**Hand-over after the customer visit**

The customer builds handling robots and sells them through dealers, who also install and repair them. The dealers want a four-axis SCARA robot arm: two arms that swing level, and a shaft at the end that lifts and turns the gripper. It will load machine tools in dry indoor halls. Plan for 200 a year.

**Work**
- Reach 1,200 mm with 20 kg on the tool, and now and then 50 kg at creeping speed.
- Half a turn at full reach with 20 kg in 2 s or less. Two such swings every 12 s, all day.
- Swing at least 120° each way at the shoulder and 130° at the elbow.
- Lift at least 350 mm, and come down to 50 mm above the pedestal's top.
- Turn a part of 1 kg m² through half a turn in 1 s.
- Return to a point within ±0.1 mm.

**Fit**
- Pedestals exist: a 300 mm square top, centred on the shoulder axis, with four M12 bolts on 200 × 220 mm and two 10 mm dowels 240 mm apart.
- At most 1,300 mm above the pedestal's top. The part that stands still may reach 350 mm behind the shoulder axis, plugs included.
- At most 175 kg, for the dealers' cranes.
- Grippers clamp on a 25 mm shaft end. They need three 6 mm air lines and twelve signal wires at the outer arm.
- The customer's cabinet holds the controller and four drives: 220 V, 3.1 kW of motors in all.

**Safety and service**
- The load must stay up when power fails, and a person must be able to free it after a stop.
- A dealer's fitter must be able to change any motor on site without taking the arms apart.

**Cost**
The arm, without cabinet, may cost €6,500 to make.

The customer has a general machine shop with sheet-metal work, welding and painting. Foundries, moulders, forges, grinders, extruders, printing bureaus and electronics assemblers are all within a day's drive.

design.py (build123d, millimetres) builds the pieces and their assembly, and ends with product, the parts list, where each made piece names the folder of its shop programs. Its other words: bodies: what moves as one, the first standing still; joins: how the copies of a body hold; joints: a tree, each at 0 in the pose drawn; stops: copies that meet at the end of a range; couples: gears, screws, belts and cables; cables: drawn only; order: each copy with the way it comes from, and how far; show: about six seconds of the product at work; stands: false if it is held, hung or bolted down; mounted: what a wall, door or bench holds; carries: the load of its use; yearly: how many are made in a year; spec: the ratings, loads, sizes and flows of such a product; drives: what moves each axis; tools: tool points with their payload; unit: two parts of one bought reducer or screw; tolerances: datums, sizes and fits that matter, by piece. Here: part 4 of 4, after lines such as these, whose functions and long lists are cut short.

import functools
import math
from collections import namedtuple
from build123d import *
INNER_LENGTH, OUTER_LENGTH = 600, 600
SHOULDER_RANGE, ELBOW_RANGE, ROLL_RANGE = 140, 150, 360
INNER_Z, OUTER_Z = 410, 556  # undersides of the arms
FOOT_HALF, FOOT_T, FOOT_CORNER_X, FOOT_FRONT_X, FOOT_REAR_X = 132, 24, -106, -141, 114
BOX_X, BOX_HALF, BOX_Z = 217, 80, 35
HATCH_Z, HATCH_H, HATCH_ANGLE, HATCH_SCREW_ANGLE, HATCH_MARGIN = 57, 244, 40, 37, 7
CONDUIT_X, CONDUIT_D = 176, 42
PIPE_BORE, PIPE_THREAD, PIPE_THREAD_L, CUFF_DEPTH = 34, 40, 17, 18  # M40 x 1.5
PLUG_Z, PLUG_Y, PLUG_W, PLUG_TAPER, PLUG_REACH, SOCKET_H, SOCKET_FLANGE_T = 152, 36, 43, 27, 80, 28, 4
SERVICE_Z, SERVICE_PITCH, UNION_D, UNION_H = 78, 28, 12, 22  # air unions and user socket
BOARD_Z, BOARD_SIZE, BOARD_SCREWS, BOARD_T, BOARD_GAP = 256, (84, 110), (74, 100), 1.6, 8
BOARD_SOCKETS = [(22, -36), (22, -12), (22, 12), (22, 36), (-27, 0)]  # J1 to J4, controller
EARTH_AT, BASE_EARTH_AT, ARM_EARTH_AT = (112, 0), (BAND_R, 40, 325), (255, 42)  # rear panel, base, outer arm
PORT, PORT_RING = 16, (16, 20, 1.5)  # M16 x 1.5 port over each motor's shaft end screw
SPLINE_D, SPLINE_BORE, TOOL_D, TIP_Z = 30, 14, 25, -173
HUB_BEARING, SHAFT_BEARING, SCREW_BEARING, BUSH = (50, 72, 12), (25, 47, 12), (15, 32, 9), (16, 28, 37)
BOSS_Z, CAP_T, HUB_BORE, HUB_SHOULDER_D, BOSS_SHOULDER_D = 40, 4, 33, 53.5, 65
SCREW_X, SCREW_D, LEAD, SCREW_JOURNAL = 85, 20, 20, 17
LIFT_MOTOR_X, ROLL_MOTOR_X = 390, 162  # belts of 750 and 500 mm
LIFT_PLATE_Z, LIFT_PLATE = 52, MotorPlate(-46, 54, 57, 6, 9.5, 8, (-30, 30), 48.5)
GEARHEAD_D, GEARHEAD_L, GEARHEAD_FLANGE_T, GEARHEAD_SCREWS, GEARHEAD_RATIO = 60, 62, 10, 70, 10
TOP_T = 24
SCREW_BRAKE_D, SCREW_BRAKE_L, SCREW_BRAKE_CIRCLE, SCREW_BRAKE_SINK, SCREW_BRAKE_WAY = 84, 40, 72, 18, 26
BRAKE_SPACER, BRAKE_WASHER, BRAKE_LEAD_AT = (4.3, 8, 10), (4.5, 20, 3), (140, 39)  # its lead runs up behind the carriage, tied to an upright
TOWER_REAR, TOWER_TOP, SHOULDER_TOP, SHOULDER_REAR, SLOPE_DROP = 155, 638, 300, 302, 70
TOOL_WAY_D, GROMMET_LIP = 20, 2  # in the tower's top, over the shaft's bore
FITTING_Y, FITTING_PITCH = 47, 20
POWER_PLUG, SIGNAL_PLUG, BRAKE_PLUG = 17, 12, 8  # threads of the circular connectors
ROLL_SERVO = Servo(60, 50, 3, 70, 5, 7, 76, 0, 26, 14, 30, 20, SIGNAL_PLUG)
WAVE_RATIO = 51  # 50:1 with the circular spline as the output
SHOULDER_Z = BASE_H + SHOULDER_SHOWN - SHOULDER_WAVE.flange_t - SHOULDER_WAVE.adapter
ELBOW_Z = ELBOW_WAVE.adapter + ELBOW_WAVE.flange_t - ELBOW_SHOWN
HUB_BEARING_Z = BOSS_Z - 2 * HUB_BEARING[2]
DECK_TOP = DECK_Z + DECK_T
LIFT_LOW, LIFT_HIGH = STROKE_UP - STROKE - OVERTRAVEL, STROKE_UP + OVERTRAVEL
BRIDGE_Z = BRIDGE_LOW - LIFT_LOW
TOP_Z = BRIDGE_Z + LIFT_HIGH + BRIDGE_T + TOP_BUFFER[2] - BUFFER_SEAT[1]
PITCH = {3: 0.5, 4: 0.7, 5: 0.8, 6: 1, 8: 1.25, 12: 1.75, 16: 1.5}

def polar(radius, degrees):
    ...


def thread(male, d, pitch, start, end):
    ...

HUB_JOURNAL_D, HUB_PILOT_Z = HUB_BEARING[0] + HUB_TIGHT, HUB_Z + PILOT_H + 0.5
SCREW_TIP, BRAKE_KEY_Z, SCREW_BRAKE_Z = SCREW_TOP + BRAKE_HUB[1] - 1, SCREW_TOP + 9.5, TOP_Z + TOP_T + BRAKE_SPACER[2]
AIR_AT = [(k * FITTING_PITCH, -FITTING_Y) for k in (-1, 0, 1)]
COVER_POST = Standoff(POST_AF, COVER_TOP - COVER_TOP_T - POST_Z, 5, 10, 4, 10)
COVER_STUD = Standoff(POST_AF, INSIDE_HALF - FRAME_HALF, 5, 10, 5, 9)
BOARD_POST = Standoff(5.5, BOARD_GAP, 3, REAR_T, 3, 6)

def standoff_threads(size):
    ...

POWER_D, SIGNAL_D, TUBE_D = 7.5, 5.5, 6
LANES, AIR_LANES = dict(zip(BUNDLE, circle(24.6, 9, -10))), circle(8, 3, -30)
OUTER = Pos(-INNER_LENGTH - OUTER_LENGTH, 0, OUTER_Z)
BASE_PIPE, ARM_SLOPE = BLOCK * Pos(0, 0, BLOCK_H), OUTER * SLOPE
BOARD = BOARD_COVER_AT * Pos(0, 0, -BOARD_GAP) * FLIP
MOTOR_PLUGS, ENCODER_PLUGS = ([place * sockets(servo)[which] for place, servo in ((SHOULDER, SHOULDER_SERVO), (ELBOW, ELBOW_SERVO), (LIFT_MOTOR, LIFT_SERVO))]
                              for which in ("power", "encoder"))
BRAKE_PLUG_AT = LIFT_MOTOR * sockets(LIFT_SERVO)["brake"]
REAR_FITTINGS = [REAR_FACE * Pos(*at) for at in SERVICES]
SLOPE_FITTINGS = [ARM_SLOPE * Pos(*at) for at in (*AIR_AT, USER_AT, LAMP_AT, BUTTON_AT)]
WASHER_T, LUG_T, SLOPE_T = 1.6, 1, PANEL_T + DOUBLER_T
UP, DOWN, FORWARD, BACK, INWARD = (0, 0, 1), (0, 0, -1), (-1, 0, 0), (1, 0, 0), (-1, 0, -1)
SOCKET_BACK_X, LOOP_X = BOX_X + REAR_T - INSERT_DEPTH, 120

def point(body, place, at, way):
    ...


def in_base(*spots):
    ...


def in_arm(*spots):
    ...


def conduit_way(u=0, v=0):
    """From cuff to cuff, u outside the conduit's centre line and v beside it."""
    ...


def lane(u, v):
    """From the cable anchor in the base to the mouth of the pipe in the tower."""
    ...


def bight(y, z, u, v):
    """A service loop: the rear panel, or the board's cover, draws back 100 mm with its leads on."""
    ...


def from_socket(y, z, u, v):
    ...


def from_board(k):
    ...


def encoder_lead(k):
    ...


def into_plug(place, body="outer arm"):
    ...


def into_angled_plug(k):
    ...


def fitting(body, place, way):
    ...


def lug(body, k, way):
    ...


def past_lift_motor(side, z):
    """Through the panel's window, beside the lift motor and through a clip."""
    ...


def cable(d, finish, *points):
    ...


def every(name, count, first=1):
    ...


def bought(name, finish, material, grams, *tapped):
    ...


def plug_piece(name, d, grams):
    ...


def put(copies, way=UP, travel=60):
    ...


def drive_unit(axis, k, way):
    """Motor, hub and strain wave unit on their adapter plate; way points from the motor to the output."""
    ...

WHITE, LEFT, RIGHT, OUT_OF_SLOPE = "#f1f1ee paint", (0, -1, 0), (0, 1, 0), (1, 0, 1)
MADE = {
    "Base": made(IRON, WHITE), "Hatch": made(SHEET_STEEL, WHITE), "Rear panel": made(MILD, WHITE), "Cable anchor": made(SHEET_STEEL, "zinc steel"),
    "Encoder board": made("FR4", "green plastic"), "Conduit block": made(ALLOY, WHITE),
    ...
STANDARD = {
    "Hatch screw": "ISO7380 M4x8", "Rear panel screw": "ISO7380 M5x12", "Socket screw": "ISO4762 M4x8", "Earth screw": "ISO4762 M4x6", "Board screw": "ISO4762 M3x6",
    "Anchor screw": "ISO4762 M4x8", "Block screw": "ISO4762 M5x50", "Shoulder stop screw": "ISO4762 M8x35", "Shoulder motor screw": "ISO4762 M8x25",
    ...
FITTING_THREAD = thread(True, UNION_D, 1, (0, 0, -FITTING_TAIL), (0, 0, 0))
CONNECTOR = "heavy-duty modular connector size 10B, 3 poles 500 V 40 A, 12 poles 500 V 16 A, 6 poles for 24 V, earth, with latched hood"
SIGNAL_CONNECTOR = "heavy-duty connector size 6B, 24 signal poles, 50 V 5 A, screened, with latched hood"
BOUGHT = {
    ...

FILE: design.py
    "Tool ring": {**bought("circlip DIN 471 25 x 1.2", "steel", "spring steel", 2), "flexible": True},
    "Input seal": bought("radial shaft seal 30 x 42 x 7 NBR", "black rubber", "rubber NBR", 9), "Nose seal": bought("radial shaft seal 47 x 58 x 6 NBR", "black rubber", "rubber NBR", 10),
    "Foot cap": bought("sealing end cap 16 x 4 NBR", "black rubber", "rubber NBR", 1),
    "Top buffer": bought("polyurethane buffer ring 42 x 60 x 15", "#d9a520 plastic", "TPU", 26),
    "Rod buffer": bought("polyurethane buffer ring 18 x 30 x 24", "#d9a520 plastic", "TPU", 13),
    "Stop buffer": bought("polyurethane buffer sleeve 20 x 26 x 19", "#d2d2d0 plastic", "TPU", 5),
    "Port plug": bought("screw plug DIN 908 M16 x 1.5", "zinc steel", "steel", 23, thread(True, PORT, PITCH[PORT], (0, 0, -12), (0, 0, 0))),
    "Port ring": bought("sealing ring DIN 7603 A 16 x 20", "copper", "copper", 1.5),
    "Conduit ring": {**bought("split retaining clip for 42 mm conduit", "black plastic", "acetal (POM)", 0.5), "flexible": True},
    "Bulkhead socket": bought(CONNECTOR, "black paint", "aluminium", 190), "Plug hood": bought(CONNECTOR, "black paint", "aluminium", 210),
    "Signal socket": bought(SIGNAL_CONNECTOR, "black paint", "aluminium", 150), "Signal hood": bought(SIGNAL_CONNECTOR, "black paint", "aluminium", 170),
    "Motor plug": plug_piece("power plug M17, 3 poles and earth, 630 V 20 A", POWER_PLUG, 45),
    "Angled motor plug": plug_piece("power plug M12, S-coded, angled, 3 poles and earth, 630 V 12 A", ROLL_SERVO.plug, 28),
    "Encoder plug": plug_piece("signal plug M12, A-coded, 8 poles, screened, 30 V 2 A", SIGNAL_PLUG, 25),
    "Angled encoder plug": plug_piece("signal plug M12, A-coded, angled, 8 poles, screened, 30 V 2 A", SIGNAL_PLUG, 28),
    "Brake plug": plug_piece("plug M8, 3 poles, 60 V 4 A, with varistor", BRAKE_PLUG, 10),
    "Air union": bought("push-in bulkhead union M12 for 6 mm tube", "#c9c9c9 paint", "brass", 22, FITTING_THREAD),
    "User socket": bought("panel socket M12, 12 poles, 30 V 1.5 A", "stainless steel", "brass", 18, FITTING_THREAD),
    "Warning lamp": bought("panel LED lamp M12, 24 V 0.4 W", "#f0a020 plastic", "PC", 8, FITTING_THREAD),
    "Brake release button": bought("push button M12, momentary, changeover contact, 24 V 2 A", "stainless steel", "stainless steel", 12, FITTING_THREAD),
    "Fitting nut": bought("panel nut M12 x 1", "stainless steel", "brass", 1.4, thread(False, UNION_D, 1, (0, 0, 0), (0, 0, 3))),
    "Pipe nut": bought("gland lock nut M40 x 1.5", "stainless steel", "brass", 28, thread(False, PIPE_THREAD, 1.5, (0, 0, 0), (0, 0, 6))),
    "Earth lug": bought("ring terminal M4, 4 mm2", "zinc steel", "copper", 0.4), "Grommet": bought("grommet 34 x 42 for 2 mm sheet", "black rubber", "rubber", 5),
    "Tool grommet": bought("membrane grommet 14 x 20 for 1.5 mm sheet", "#d2d2d0 plastic", "rubber", 2),
    "Cable seal": bought("multiple cable sealing insert for M40, slit, 12 holes", "black rubber", "rubber NBR", 10),
    "Earth washer": bought("serrated lock washer DIN 6798 A 4.3", "zinc steel", "steel", 0.25),
    "Cable clip": bought("P-clip 8 mm", "black plastic", "PA6", 1),
    "Board standoff": bought("hexagon standoff M3 x 8, male-female", "brass", "brass", 2, *standoff_threads(BOARD_POST)),
    "Cover post": bought("hexagon standoff M5/M4 x 119, male-female", "zinc steel", "steel", 80, *standoff_threads(COVER_POST)),
    "Cover stud": bought("hexagon standoff M5 x 11.5, male-female", "zinc steel", "steel", 8, *standoff_threads(COVER_STUD)),
}
SHOULDER_AT, ELBOW_AT = (0, 0, INNER_Z), (-INNER_LENGTH, 0, OUTER_Z)


def on_arm(x, z):
    return tuple((OUTER * Pos(x, 0, z)).position)


def hinge(name, on, moves, at, reach=None):
    return {"name": name, "type": "hinge", "on": on, "moves": moves, "at": at, "axis": UP, **({"range": [-reach, reach]} if reach else {})}


product = {
    "name": "Four-axis SCARA robot, 1200 mm reach, 20 kg",
    "yearly": 200,
    "pieces": {**{name: {"folder": name.lower().replace(" ", "_"), **piece} for name, piece in MADE.items()}, **{name: {"bought": size} for name, size in STANDARD.items()}, **BOUGHT},
    "bodies": {
        "base": ["Base-1"],
        "shoulder rotor": ["Shoulder rotor-1", "Large key-1", "Shoulder hub-1", "Shoulder wave generator-1", *every("Generator screw", 4), "Shaft end screw-1"],
        "inner arm": ["Inner arm-1", "Shoulder circular spline-1", "Shoulder output O-ring-1", *every("Shoulder output screw", 12), "Shoulder lid-1", "Elbow lid-1", *every("Lid screw", 12),
                      *every("Port ring", 2), *every("Port plug", 2), "Shoulder stop-3", "Shoulder stop screw-3", "Elbow circular spline-1", "Elbow output O-ring-1", *every("Elbow output screw", 12),
                      "Shoulder output dowel-1", "Elbow output dowel-1", *every("Eye plug", 2)],
        "elbow rotor": ["Elbow rotor-1", "Large key-2", "Elbow hub-1", "Elbow wave generator-1", *every("Generator screw", 4, 5), "Shaft end screw-2"],
        "outer arm": ["Outer arm-1", "Elbow adapter-1", "Elbow stator-1", "Elbow encoder-1", *every("Elbow motor screw", 4), "Elbow flexspline-1", "Elbow flange O-ring-1",
                      *every("Elbow unit screw", 2), "Elbow flange dowel-1", *every("Floor plug", 4), *every("Jack screw", 2), "Tool grommet-1",
                      *every("Elbow flange screw", 12), "Input seal-2", "Elbow stop-1", "Elbow stop screw-1", *every("Hub bearing outer", 2), *every("Ball bush", 2), "Retainer-1",
                      "Nose-1", "Nose seal-1", *every("Nose screw", 4), "Roll belt-1", "Roll motor plate-1", *every("Roll plate washer", 4), *every("Roll plate screw", 4),
                      "Gearhead case-1", *every("Gearhead screw", 4), "Roll stator-1", "Roll encoder-1", *every("Roll motor screw", 4), "Lift motor plate-1",
                      *every("Lift plate washer", 4), *every("Lift plate screw", 4), "Lift stator-1", "Lift brake-1", "Lift encoder-1", *every("Lift motor screw", 4), "Lift belt-1",
                      "Foot bearing outer-1", "Foot cap-1", *every("Screw bearing outer", 2), "Screw cap-1", *every("Cap screw", 4), "Deck-1", *every("Deck screw", 4), "Deck dowel-1", "Deck diamond dowel-1",
                      *every("Upright", 2), *every("Upright foot screw", 4), *every("Frame dowel", 4), "Screw brake stator-1", *every("Screw brake spacer", 3), *every("Screw brake screw", 3), "Top plate-1", *every("Top plate screw", 4), "Top buffer-1", *every("Rod buffer", 2),
                      "Casting earth screw-2", "Earth lug-3", "Earth washer-3", "Conduit ring-2", "Panel doubler-1", *every("Clinch nut", 10),
                      *every("Motor plug", 2, 2), *every("Encoder plug", 2, 2), "Brake plug-1", "Angled motor plug-1", "Angled encoder plug-1",
                      "Harness plate-1", *every("Cable clip", 2), *every("Clip screw", 2), "Cable panel-1",
                      "Conduit pipe-2", "Pipe nut-2", "Cable seal-2", *every("Air union", 3, 4), "User socket-2", "Warning lamp-1", "Brake release button-1", *every("Fitting nut", 6, 5),
                      *every("Cover post", 4), *every("Cover stud", 2), "Tower cover-1", "Tower cap-1", *every("Tower side screw", 8), *every("Tower frame screw", 2),
                      *every("Tower back screw", 4), "Elbow cover wall-1", "Elbow cover top-1", *every("Elbow cover screw", 4)],
        "lift rotor": ["Lift rotor-1", "Large key-3", "Lift motor pulley-1", "Lift set screw-1"],
        "lift screw": ["Ball screw-1", "Small key-2", "Screw pulley-1", "Lift set screw-2", "Foot bearing inner-1", *every("Screw bearing inner", 2), "Screw lock nut-1",
                       "Screw brake rotor-1", "Screw brake key-1", "Screw brake washer-1", "Screw brake end screw-1"],
        "carriage": ["Bridge-1", "Ball nut-1", *every("Ball nut screw", 4), *every("Shaft bearing outer", 2), "Bridge cap-1", *every("Cap screw", 4, 5), *every("Guide rod", 2),
                     *every("Rod top screw", 2), "Tie plate-1", *every("Rod foot screw", 2), "Tie bearing outer-1"],
        "roll rotor": ["Roll rotor-1", "Small key-1", "Gearhead sun-1"],
        "gearhead output": ["Gearhead carrier-1", "Gearhead key-1", "Gearhead pulley-1", "Gearhead end washer-1", "Gearhead end screw-1"],
        "spline nut": ["Spline hub-1", "Spline nut-1", *every("Spline nut screw", 4), *every("Hub bearing inner", 2), "Drive pin-1", "Spline pulley-1", *every("Spline pulley screw", 6)],
        "shaft": ["Spline shaft-1", *every("Shaft bearing inner", 2), "Shaft lock nut-1", "Tie bearing inner-1", "Tool ring-1"],
    },
    "joins": [
        # Lip seals and the end cap are 0.2 over their bores, round dowels m6 in H7, and clinch nuts are squeezed into the sheet; all are drawn line to line
        ["Input seal-1", "Shoulder adapter-1", "press"], ["Input seal-2", "Elbow adapter-1", "press"], ["Nose seal-1", "Nose-1", "press"], ["Foot cap-1", "Outer arm-1", "press"],
        *[[copy, "Outer arm-1", "press"] for copy in ["Deck dowel-1", "Deck diamond dowel-1", "Elbow flange dowel-1"]], ["Drive pin-1", "Spline hub-1", "press"],
        ["Shoulder flange dowel-1", "Base-1", "press"], *[[f"{axis} output dowel-1", "Inner arm-1", "press"] for axis in ("Shoulder", "Elbow")],
        *[[f"Stop buffer-{k}", f"Shoulder stop-{k}", "glue"] for k in (1, 2)], ["Tool ring-1", "Spline shaft-1", "snap"],
        *[[f"Frame dowel-{k + 1}", f"Upright-{k % 2 + 1}", "press"] for k in range(4)],
        *[[copy, "Cable panel-1", "press"] for copy in every("Clinch nut", 8)], *[[copy, "Harness plate-1", "press"] for copy in every("Clinch nut", 2, 9)],
        *[[f"Cable seal-{k}", f"Conduit pipe-{k}", "press"] for k in (1, 2)],
        # Each ring sits in a corrugation of the conduit and springs into the cuff's groove, where it turns with the conduit; the corrugation isn't drawn
        *[[f"Conduit ring-{k}", f"Conduit pipe-{k}", "snap"] for k in (1, 2)],
        # The paired bearings are push fits, k5 and H7, which their nuts and caps clamp
        *[[f"{place} bearing outer-{k}", seat_in, "press"] for place, seat_in in (("Hub", "Outer arm-1"), ("Screw", "Top plate-1"), ("Shaft", "Bridge-1")) for k in (1, 2)],
        *[[f"{place} bearing inner-{k}", seat_on, "press"] for place, seat_on in (("Hub", "Spline hub-1"), ("Screw", "Ball screw-1"), ("Shaft", "Spline shaft-1")) for k in (1, 2)],
        ["Foot bearing outer-1", "Outer arm-1", "press"], ["Tie bearing outer-1", "Tie plate-1", "press"],
        # The foot's inner ring is k5 on the screw and has no ribs: it slides 1.5 mm either way in its rollers, and lifts out of them with the screw.
        # The tie bearing's is a push fit, h6, 1 mm under the shaft's shoulder
        ["Foot bearing inner-1", "Ball screw-1", "press"], ["Tie bearing inner-1", "Spline shaft-1", "press"],
        ["Top buffer-1", "Top plate-1", "glue"], *[[copy, "Deck-1", "glue"] for copy in every("Rod buffer", 2)],
        ["Tower cap-1", "Tower cover-1", "weld"], ["Elbow cover top-1", "Elbow cover wall-1", "weld"],  # TIG seams, dressed flush
    ],
    # The controller ends each swing. An arm that creeps or is pushed further meets the shoulder's buffer at 140.8 degrees and its steel post at 142.3,
    # or the elbow's brass pin 2 to 3 degrees past the range. It ends the lift's stroke short of both buffers. All screws that turn or shake go in with thread locker.
    "joints": [
        hinge("shoulder", "base", "inner arm", SHOULDER_AT, SHOULDER_RANGE),
        hinge("elbow", "inner arm", "outer arm", ELBOW_AT, ELBOW_RANGE),
        {"name": "lift", "type": "slide", "on": "outer arm", "moves": "carriage", "at": on_arm(0, 0), "axis": UP, "range": [LIFT_LOW, LIFT_HIGH]},
        hinge("roll", "carriage", "shaft", on_arm(0, BRIDGE_Z), ROLL_RANGE),
        hinge("shoulder rotor", "base", "shoulder rotor", (0, 0, SHOULDER_Z)),
        hinge("elbow rotor", "outer arm", "elbow rotor", on_arm(OUTER_LENGTH, ELBOW_Z)),
        hinge("lift screw", "outer arm", "lift screw", on_arm(SCREW_X, TOP_Z)),
        hinge("lift rotor", "outer arm", "lift rotor", on_arm(LIFT_MOTOR_X, LIFT_PLATE_Z)),
        hinge("spline nut", "outer arm", "spline nut", on_arm(0, HUB_BEARING_Z)),
        hinge("gearhead output", "outer arm", "gearhead output", on_arm(ROLL_MOTOR_X, DECK_TOP)),
        hinge("roll rotor", "outer arm", "roll rotor", on_arm(ROLL_MOTOR_X, DECK_TOP + GEARHEAD_L)),
    ],
    "stops": [{"joint": "lift", "at": LIFT_LOW, "between": ["Bridge-1", "Rod buffer-1"]}, {"joint": "lift", "at": LIFT_HIGH, "between": ["Bridge-1", "Top buffer-1"]}],
    "couples": [
        {"follows": "shoulder rotor", "drive": "shoulder", "ratio": WAVE_RATIO, "between": ["Shoulder wave generator-1", "Shoulder circular spline-1"], "unit": True},
        {"follows": "elbow rotor", "drive": "elbow", "ratio": -WAVE_RATIO, "between": ["Elbow wave generator-1", "Elbow circular spline-1"], "unit": True},
        {"follows": "lift screw", "drive": "lift", "ratio": -360 / LEAD, "between": ["Ball screw-1", "Ball nut-1"], "unit": True},
        {"follows": "lift rotor", "drive": "lift screw", "between": ["Lift motor pulley-1", "Screw pulley-1"], "belt": "Lift belt-1"},
        {"follows": "spline nut", "drive": "roll", "ratio": 1, "between": ["Spline nut-1", "Spline shaft-1"], "unit": True},
        {"follows": "gearhead output", "drive": "spline nut", "between": ["Gearhead pulley-1", "Spline pulley-1"], "belt": "Roll belt-1"},
        {"follows": "roll rotor", "drive": "gearhead output", "ratio": GEARHEAD_RATIO, "between": ["Gearhead sun-1", "Gearhead carrier-1"], "unit": True},
    ],
    # The motor's torque through its gearing: strain wave 80 %, ball screw 90 %, gearhead and belt 95 %.
    # The drives limit the peaks to what the elbow's reducer, the bridge's bearings and the roll belt bear: 30 N m is 900 N on the belt, whose 12 teeth in mesh carry 930 N at top speed.
    # Speeds are each axis's top speed. The controller plans each move from the payload and pose that it knows, within the peaks and the main bearings' tilting moments,
    # 1130 N m at the shoulder and 580 at the elbow. Stretched out with 20 kg the shoulder carries 735 N m, and 890 while lifting at 0.5 g; the lift's pull is limited by reach.
    "drives": [
        {"joint": "shoulder", "by": ["Shoulder stator-1", "Shoulder rotor-1"], "rated": 155, "peak": 465, "speed": 200, "brake": False},
        {"joint": "elbow", "by": ["Elbow stator-1", "Elbow rotor-1"], "rated": 97, "peak": 281, "speed": 200, "brake": False},
        {"joint": "lift", "by": ["Lift stator-1", "Lift rotor-1"], "rated": 675, "peak": 1200, "speed": 1000, "brake": True},
        {"joint": "roll", "by": ["Roll stator-1", "Roll rotor-1"], "rated": 18, "peak": 30, "speed": 1200, "brake": False},
    ],
    "tools": [{"on": "Spline shaft-1", "at": on_arm(0, TIP_Z), "payload_kg": 20}],
    # The controller, its four drives and the stop circuit stand in a cabinet. The stop button there has the drives brake each axis on a ramp (stop category 1:
    # 0.6 s at 465 N m from the shoulder's 200 degrees/s, stretched out with 20 kg), and after 1.2 s a safety relay cuts their torque and the brake output. On a drive fault or loss of mains, relays that
    # close without power put each motor's phases on its dynamic braking resistors.
    # Rails: motor phases, 220 V from each drive, by the 10B plug: J1 6 A (18 A peak) on its 40 A poles, J2 and J3 4.5 A (13.5 A), J4 2.8 A (8.4 A).
    #        24 V 2 A from a relay that the brake output of drive 3 works, and 24 V 2 A from the cabinet's service supply, which the stop circuit leaves on; both by the 10B plug.
    #        5 V 0.6 A from the drives, by the 6B plug. 3.6 V 0.2 mA from the cell on the encoder board.
    # Motors J1 to J4: drives 1 to 4, each by its own screened cable of three phases and earth (orange), with an M17 plug (J4: M12, S-coded).
    # Encoders J1 to J4: the drives' serial inputs, by one trunk to the board and a cable from there to each (black), with an 8-pole A-coded M12 plug:
    #        5 V, 0 V, data pair, cell, cell return. No power, encoder or brake plug fits another kind's socket.
    # J3 brake: the four-core brake cable (grey) brings brake output, service 24 V, 0 V and the lamp's line to the release button. Its changeover contact puts both brakes
    #        on the brake output, or while it is pressed on the service 24 V, so it frees the shaft after a stop and never feeds the drive. A varistor in the M8 plug lies across the coil; the ball screw's brake, on the same contact, has its own.
    # Warning lamp: lit by the cabinet's drive power contactor, by the fourth core and a lead from the button, for as long as any drive has torque.
    # Earth (green): from the 10B plug to screws of their own on the rear panel, in the base and in the outer arm; each motor's frame by its power cable.
    # Each drive guards its motor against overload and short circuit; the cabinet fuses each 24 V line and the drives limit the 5 V.
    # User lines: twelve wires and three air tubes, from the rear panel to the sloping panel; the tool's own go on from there through the tower's grommet and the shaft.
    "cables": [
        cable(CONDUIT_D, "black rubber", *conduit_way()),
        cable(8, "orange rubber", *in_base(((SOCKET_BACK_X, -PLUG_Y, PLUG_Z - 12), FORWARD), ((176, -44, 108), DOWN), ((148, -46, 80), FORWARD), ((122, -40, 110), UP), ((122, -16, 182), UP)),
              into_plug(MOTOR_PLUGS[0], "base")),
        cable(POWER_D, "orange rubber", *from_socket(-PLUG_Y - 8, PLUG_Z + 22, *LANES["J2 power"]), *lane(*LANES["J2 power"]), *past_lift_motor(-1, 160), into_plug(MOTOR_PLUGS[1])),
        cable(POWER_D, "orange rubber", *from_socket(-PLUG_Y, PLUG_Z + 12, *LANES["J3 power"]), *lane(*LANES["J3 power"]), *in_arm(((254, -9, 205), DOWN)), into_plug(MOTOR_PLUGS[2])),
        cable(POWER_D, "orange rubber", *from_socket(-PLUG_Y + 8, PLUG_Z + 2, *LANES["J4 power"]), *lane(*LANES["J4 power"]),
              *in_arm(((268, 0, 185), DOWN), ((239, 7, 150), FORWARD)), into_angled_plug(0)),
        cable(SIGNAL_D, "grey rubber", *from_socket(-PLUG_Y + 10, PLUG_Z + 22, *LANES["brake"]), *lane(*LANES["brake"]),
              point("outer arm", ARM_SLOPE, (15, 27, -42), (9, 41, 0)), fitting("outer arm", SLOPE_FITTINGS[5], UP)),
        cable(3, "grey rubber", fitting("outer arm", SLOPE_FITTINGS[5], DOWN), point("outer arm", ARM_SLOPE, (0, FITTING_Y + 9, -30), FORWARD), fitting("outer arm", SLOPE_FITTINGS[4], UP)),
        cable(3, "grey rubber", fitting("outer arm", SLOPE_FITTINGS[5], DOWN), *in_arm(((265, 30, 210), DOWN)), into_plug(BRAKE_PLUG_AT)),
        cable(3, "grey rubber", fitting("outer arm", SLOPE_FITTINGS[5], DOWN),
              *in_arm(((235, 50, 205), FORWARD), ((185, 40, 240), (-1, 0, 1)), ((*BRAKE_LEAD_AT, 320), UP), ((*BRAKE_LEAD_AT, TOP_Z + TOP_T), UP),
                      ((SCREW_X + polar(SCREW_BRAKE_D / 2, 35)[0], polar(SCREW_BRAKE_D / 2, 35)[1], SCREW_BRAKE_Z + 30), (*polar(-1, 35), 0)))),
        cable(8, "black rubber", *in_base(((SOCKET_BACK_X, PLUG_Y, PLUG_Z + 6), FORWARD), ((166, PLUG_Y / 2, 195), UP)), point("base", BOARD, (*BOARD_SOCKETS[4], BOARD_T), DOWN)),
        cable(SIGNAL_D, "black rubber", from_board(0), *in_base(((150, 30, 250), (-1, 0, -1.5))), into_plug(ENCODER_PLUGS[0], "base")),
        cable(SIGNAL_D, "black rubber", *encoder_lead(1), *past_lift_motor(1, 160), into_plug(ENCODER_PLUGS[1])),
        cable(SIGNAL_D, "black rubber", *encoder_lead(2), *in_arm(((238, 5, 238), DOWN)), into_plug(ENCODER_PLUGS[2])),
        cable(SIGNAL_D, "black rubber", *encoder_lead(3), *in_arm(((242, -12, 240), DOWN), ((252, -26, 200), DOWN), ((231, -20, 176), FORWARD)), into_angled_plug(1)),
        cable(SIGNAL_D, "grey rubber", fitting("base", REAR_FITTINGS[3], DOWN), *bight(28, 150, *LANES["user"]), *lane(*LANES["user"]),
              point("outer arm", ARM_SLOPE, (0, 30, -42), RIGHT), fitting("outer arm", SLOPE_FITTINGS[3], UP)),
        *[cable(TUBE_D, "blue plastic", fitting("base", REAR_FITTINGS[k], DOWN), *bight(v, 150, u, v), *lane(u, v),
                point("outer arm", ARM_SLOPE, ((AIR_AT[k][0] - u) / 2, (v - FITTING_Y) / 2, -42), (AIR_AT[k][0] + u, -FITTING_Y - v, 0)), fitting("outer arm", SLOPE_FITTINGS[k], UP))
          for k, (u, v) in enumerate(AIR_LANES)],
        cable(3, "green rubber", *in_base(((SOCKET_BACK_X, -PLUG_Y + 8, PLUG_Z - 24), FORWARD), ((188, -14, 120), (0, 1, -0.5)), ((BOX_X - 2 * LUG_T, 0, EARTH_AT[0]), BACK))),
        cable(3, "green rubber", lug("base", 0, UP), *in_base(((135, 50, 165), UP), ((170, 50, 290), UP)), lug("base", 1, DOWN)),
        cable(SIGNAL_D, "green rubber", lug("base", 1, UP), *in_base(((158, 14, 296), (0.3, -1, 0))), *lane(*LANES["earth"]),
              *in_arm(((250, 36, 190), DOWN)), lug("outer arm", 2, DOWN)),
    ],
    "order": [
        {"put": ["Base-1"]}, put("Shoulder flange dowel-1"),
        drive_unit("Shoulder", 1, UP), put("@shoulder unit", UP, 260), put(every("Shoulder flange screw", 12), UP, 80),
        put(every("Shoulder stop", 2)), put(every("Shoulder stop screw", 2)), put(every("Stop buffer", 2)),
        {"group": "inner arm", "steps": [{"put": ["Inner arm-1"]}, put("Shoulder stop-3", DOWN), put("Shoulder stop screw-3", DOWN),
                                         put("Shoulder output dowel-1", DOWN), put("Elbow output dowel-1"), put(every("Eye plug", 2)),
                                         *[put(f"{name}-{k}", way, 130) for k, way in ((1, UP), (2, DOWN)) for name in ("Port ring", "Port plug")]]},
        put("@inner arm"), put(every("Shoulder output screw", 12), UP, 160), put("Shoulder lid-1"), put(every("Lid screw", 6)),
        {"group": "outer arm", "steps": [
            {"put": ["Outer arm-1"]}, *[put(copy, UP, 110) for copy in ("Earth washer-3", "Earth lug-3", "Casting earth screw-2")],
            put(every("Floor plug", 4), DOWN), put("Elbow flange dowel-1", DOWN), drive_unit("Elbow", 2, DOWN), put("@elbow unit", DOWN, 200), put(every("Elbow flange screw", 12), DOWN),
            put("Elbow stop-1", DOWN), put("Elbow stop screw-1", DOWN),
            *[put([f"Hub bearing outer-{k}", f"Hub bearing inner-{k}"], UP, 120) for k in (1, 2)],
            put(every("Ball bush", 2) + ["Deck dowel-1", "Deck diamond dowel-1"], UP, 120), put("Foot bearing outer-1", UP, 120), put("Retainer-1", UP, 120),
            {"group": "spline", "steps": [{"put": ["Spline shaft-1", "Spline nut-1"]}, put("Spline hub-1", UP, 560), put(every("Spline nut screw", 4), DOWN, 200),
                                          put("Drive pin-1", UP, 520)]},
            put("@spline", DOWN, 560),
            {"group": "nose", "steps": [{"put": ["Nose-1"]}, put("Nose seal-1")]},
            put("@nose", DOWN, 200), put(every("Nose screw", 4), UP, 130), put("Spline pulley-1", UP, 520), put(every("Spline pulley screw", 6), UP, 520),
            {"group": "ball screw", "steps": [{"put": ["Ball screw-1", "Ball nut-1"]}, put("Small key-2", BACK), put("Screw pulley-1", DOWN), put("Lift set screw-2", RIGHT),
                                              put("Foot bearing inner-1", DOWN)]},

            # Each motor comes down 10 mm forward in its slots, where its slack belt passes the pulley's flange (that takes 8.4 mm for the lift and 6.6 for the roll),
            # and is then drawn back; belts and motors are drawn taut
            put("@ball screw", UP, 600), put("Lift belt-1", UP, 600), put("Roll belt-1", UP, 600),
            {"group": "frame", "steps": [
                {"put": ["Deck-1"]},
                *[step for k in (1, 2) for step in (
                    {"group": f"upright {k}", "steps": [{"put": [f"Upright-{k}"]}, put(f"Frame dowel-{k}", DOWN), put(f"Frame dowel-{k + 2}"), put(f"Cover stud-{k}", (LEFT, RIGHT)[k - 1])]},
                    put(f"@upright {k}"))],
                put(every("Upright foot screw", 4), DOWN), put(every("Rod buffer", 2), UP, 500)]},
            put("@frame", UP, 560), put(every("Deck screw", 4), UP, 520),
            {"group": "roll drive", "steps": [
                {"put": ["Gearhead case-1", "Gearhead carrier-1", "Gearhead sun-1"]}, put("Roll motor plate-1", DOWN), put(every("Gearhead screw", 4), DOWN), put("Gearhead key-1", BACK),
                put("Gearhead pulley-1", DOWN), put("Gearhead end washer-1", DOWN), put("Gearhead end screw-1", DOWN),
                {"group": "roll motor", "steps": [{"put": ["Roll stator-1", "Roll rotor-1", "Roll encoder-1"]}, put("Small key-1", BACK)]},
                put("@roll motor"), put(every("Roll motor screw", 4), UP, 130)]},
            put("@roll drive", UP, 560), put(every("Roll plate washer", 4), UP, 500), put(every("Roll plate screw", 4), UP, 500), put(every("Jack screw", 2), BACK, 30),
            {"group": "lift drive", "steps": [
                {"put": ["Lift stator-1", "Lift rotor-1", "Lift brake-1", "Lift encoder-1"]}, put("Lift motor plate-1", DOWN), put(every("Lift motor screw", 4), UP, 200),
                put("Large key-3", FORWARD), put("Lift motor pulley-1", DOWN), put("Lift set screw-1", LEFT)]},
            put("@lift drive", UP, 120), put(every("Lift plate washer", 4), UP, 200), put(every("Lift plate screw", 4), UP, 200),
            put(every("Guide rod", 2), UP, 720),
            {"group": "tie plate", "steps": [{"put": ["Tie plate-1"]}, put(["Tie bearing outer-1", "Tie bearing inner-1"])]},
            put("@tie plate", DOWN, 90), put(every("Rod foot screw", 2), DOWN), put("Tool ring-1", DOWN),
            put("Bridge-1", UP, 120), put(every("Rod top screw", 2), UP, 120), {"put": every("Ball nut screw", 4), "path": [[0, 0, -70], [200, 0, 0]]},
            *[put([f"Shaft bearing outer-{k}", f"Shaft bearing inner-{k}"], UP, 100) for k in (1, 2)],
            put("Bridge cap-1"), put(every("Cap screw", 4, 5)), put("Shaft lock nut-1"),
            {"group": "top plate", "steps": [{"put": ["Top plate-1"]}, put("Top buffer-1", DOWN)]},
            put("@top plate"), put(every("Top plate screw", 4)),
            # The screw stands on an anvil through the arm's floor, and the ram bears on both rings at once
            *[put([f"Screw bearing outer-{k}", f"Screw bearing inner-{k}"]) for k in (1, 2)],
            put("Screw cap-1"), put(every("Cap screw", 4)), put("Screw lock nut-1"),
            put("Screw brake key-1", BACK), put(every("Screw brake spacer", 3)), put(["Screw brake stator-1", "Screw brake rotor-1"]), put(every("Screw brake screw", 3)),
            put("Screw brake washer-1"), put("Screw brake end screw-1"), put("Foot cap-1", DOWN)]},
        put("@outer arm"), put(every("Elbow output screw", 12), DOWN, 150), put("Elbow lid-1", DOWN), put(every("Lid screw", 6, 7), DOWN),
        put(["Motor plug-1", "Encoder plug-1"], BACK, 160), put(["Motor plug-2", "Encoder plug-2"], FORWARD, 15), put(["Angled motor plug-1", "Angled encoder plug-1"], BACK, 15),
        {"group": "cable panel", "steps": [
            {"put": ["Cable panel-1"]}, put(every("Clinch nut", 4), RIGHT, 30), put(every("Clinch nut", 4, 5), LEFT, 30), put("Panel doubler-1", INWARD),
            put("Conduit pipe-2", OUT_OF_SLOPE), put("Pipe nut-2", INWARD, 30), put("Cable seal-2", INWARD, 40), put("Conduit ring-2", OUT_OF_SLOPE),
            put([*every("Air union", 3, 4), "User socket-2", "Warning lamp-1", "Brake release button-1"], OUT_OF_SLOPE), put(every("Fitting nut", 6, 5), INWARD, 20)]},
        put("@cable panel", UP, 500),
        *[{"put": [copy], "path": [[-10, 0, 0], [0, 120, 0]]} for copy in ("Motor plug-3", "Encoder plug-3", "Brake plug-1")],
        {"group": "harness plate", "steps": [{"put": ["Harness plate-1"]}, put(every("Clinch nut", 2, 9), DOWN), put(every("Cable clip", 2)), put(every("Clip screw", 2))]},
        put("@harness plate", UP, 140), put(every("Cover post", 4), UP, 140),
        {"group": "block", "steps": [{"put": ["Conduit block-1"]}, put("Conduit pipe-1"), put("Pipe nut-1", DOWN), put("Cable seal-1", DOWN, 70), put("Conduit ring-1")]},
        put("@block", UP, 200), put(every("Block screw", 4), UP, 220),
        *[put(copy, BACK, 110) for copy in ("Earth washer-2", "Earth lug-2", "Casting earth screw-1")],
        {"group": "cable anchor", "steps": [{"put": ["Cable anchor-1"]}, put("Grommet-1")]},
        put("@cable anchor", BACK, 110), put(every("Anchor screw", 2), BACK, 110),
        {"group": "rear panel", "steps": [
            {"put": ["Rear panel-1"]},
            put(["Bulkhead socket-1", "Plug hood-1"], BACK), put(["Signal socket-1", "Signal hood-1"], BACK), put(every("Socket screw", 8), BACK, 100),
            put([*every("Air union", 3), "User socket-1"], BACK), put(every("Fitting nut", 4), FORWARD), put("Earth washer-1", FORWARD), put("Earth lug-1", FORWARD), put("Earth screw-1", FORWARD)]},
        put("@rear panel", BACK, 100), put(every("Rear panel screw", 8), BACK),
        {"group": "board", "steps": [{"put": ["Board cover-1"]}, put(every("Board standoff", 4), FORWARD), put("Encoder board-1", FORWARD), put(every("Board screw", 4), FORWARD)]},
        put("@board", BACK), put(every("Board cover screw", 4), BACK),
        {"group": "tower hood", "steps": [{"put": ["Tower cover-1"]}, put("Tower cap-1", BACK, 260), put("Tool grommet-1")]},
        put("@tower hood", UP, 560),
        put(every("Tower side screw", 4) + ["Tower frame screw-1"], LEFT), put(every("Tower side screw", 4, 5) + ["Tower frame screw-2"], RIGHT), put(every("Tower back screw", 4), BACK),
        {"group": "elbow cover", "steps": [{"put": ["Elbow cover wall-1"]}, put("Elbow cover top-1")]},
        {"put": ["@elbow cover"], "path": [[0, 0, 5], [420, 0, 0]]}, put(every("Elbow cover screw", 4)),
        put("Hatch-1", FORWARD), *[put(every("Hatch screw", 3, first), (*polar(1, 180 + way * HATCH_SCREW_ANGLE), 0)) for first, way in ((1, -1), (4, 1))],
    ],
    "show": [
        {"move": {"shoulder": -45, "elbow": -70, "roll": 115}, "seconds": 1.1}, {"move": {"lift": -330}, "seconds": 0.6}, {"move": {"lift": 0}, "seconds": 0.6},
        {"move": {"shoulder": 50, "elbow": 85, "roll": -225}, "seconds": 1.7}, {"move": {"lift": -300}, "seconds": 0.6}, {"move": {"lift": 0}, "seconds": 0.6},
        {"move": {"shoulder": 0, "elbow": 0, "roll": 0}, "seconds": 1.1},
    ],
    "tolerances": {"Spline hub": {"features": [{"at": (HUB_JOURNAL_D / 2, 0, BOSS_Z - HUB_BEARING[2]), "size": [-0.008, 0.003]}]}},  # 50 k5
    "carries": [{"on": ["Spline shaft-1"], "newtons": 490}],  # 50 kg at low speed
    "stands": False, "mounted": ["Base-1"],
    "spec": {"grams": 156000, "size": [None, 2 * FOOT_HALF, OUTER_Z + TOWER_TOP + GROMMET_LIP], "volts": 220, "watts": 3100},
}
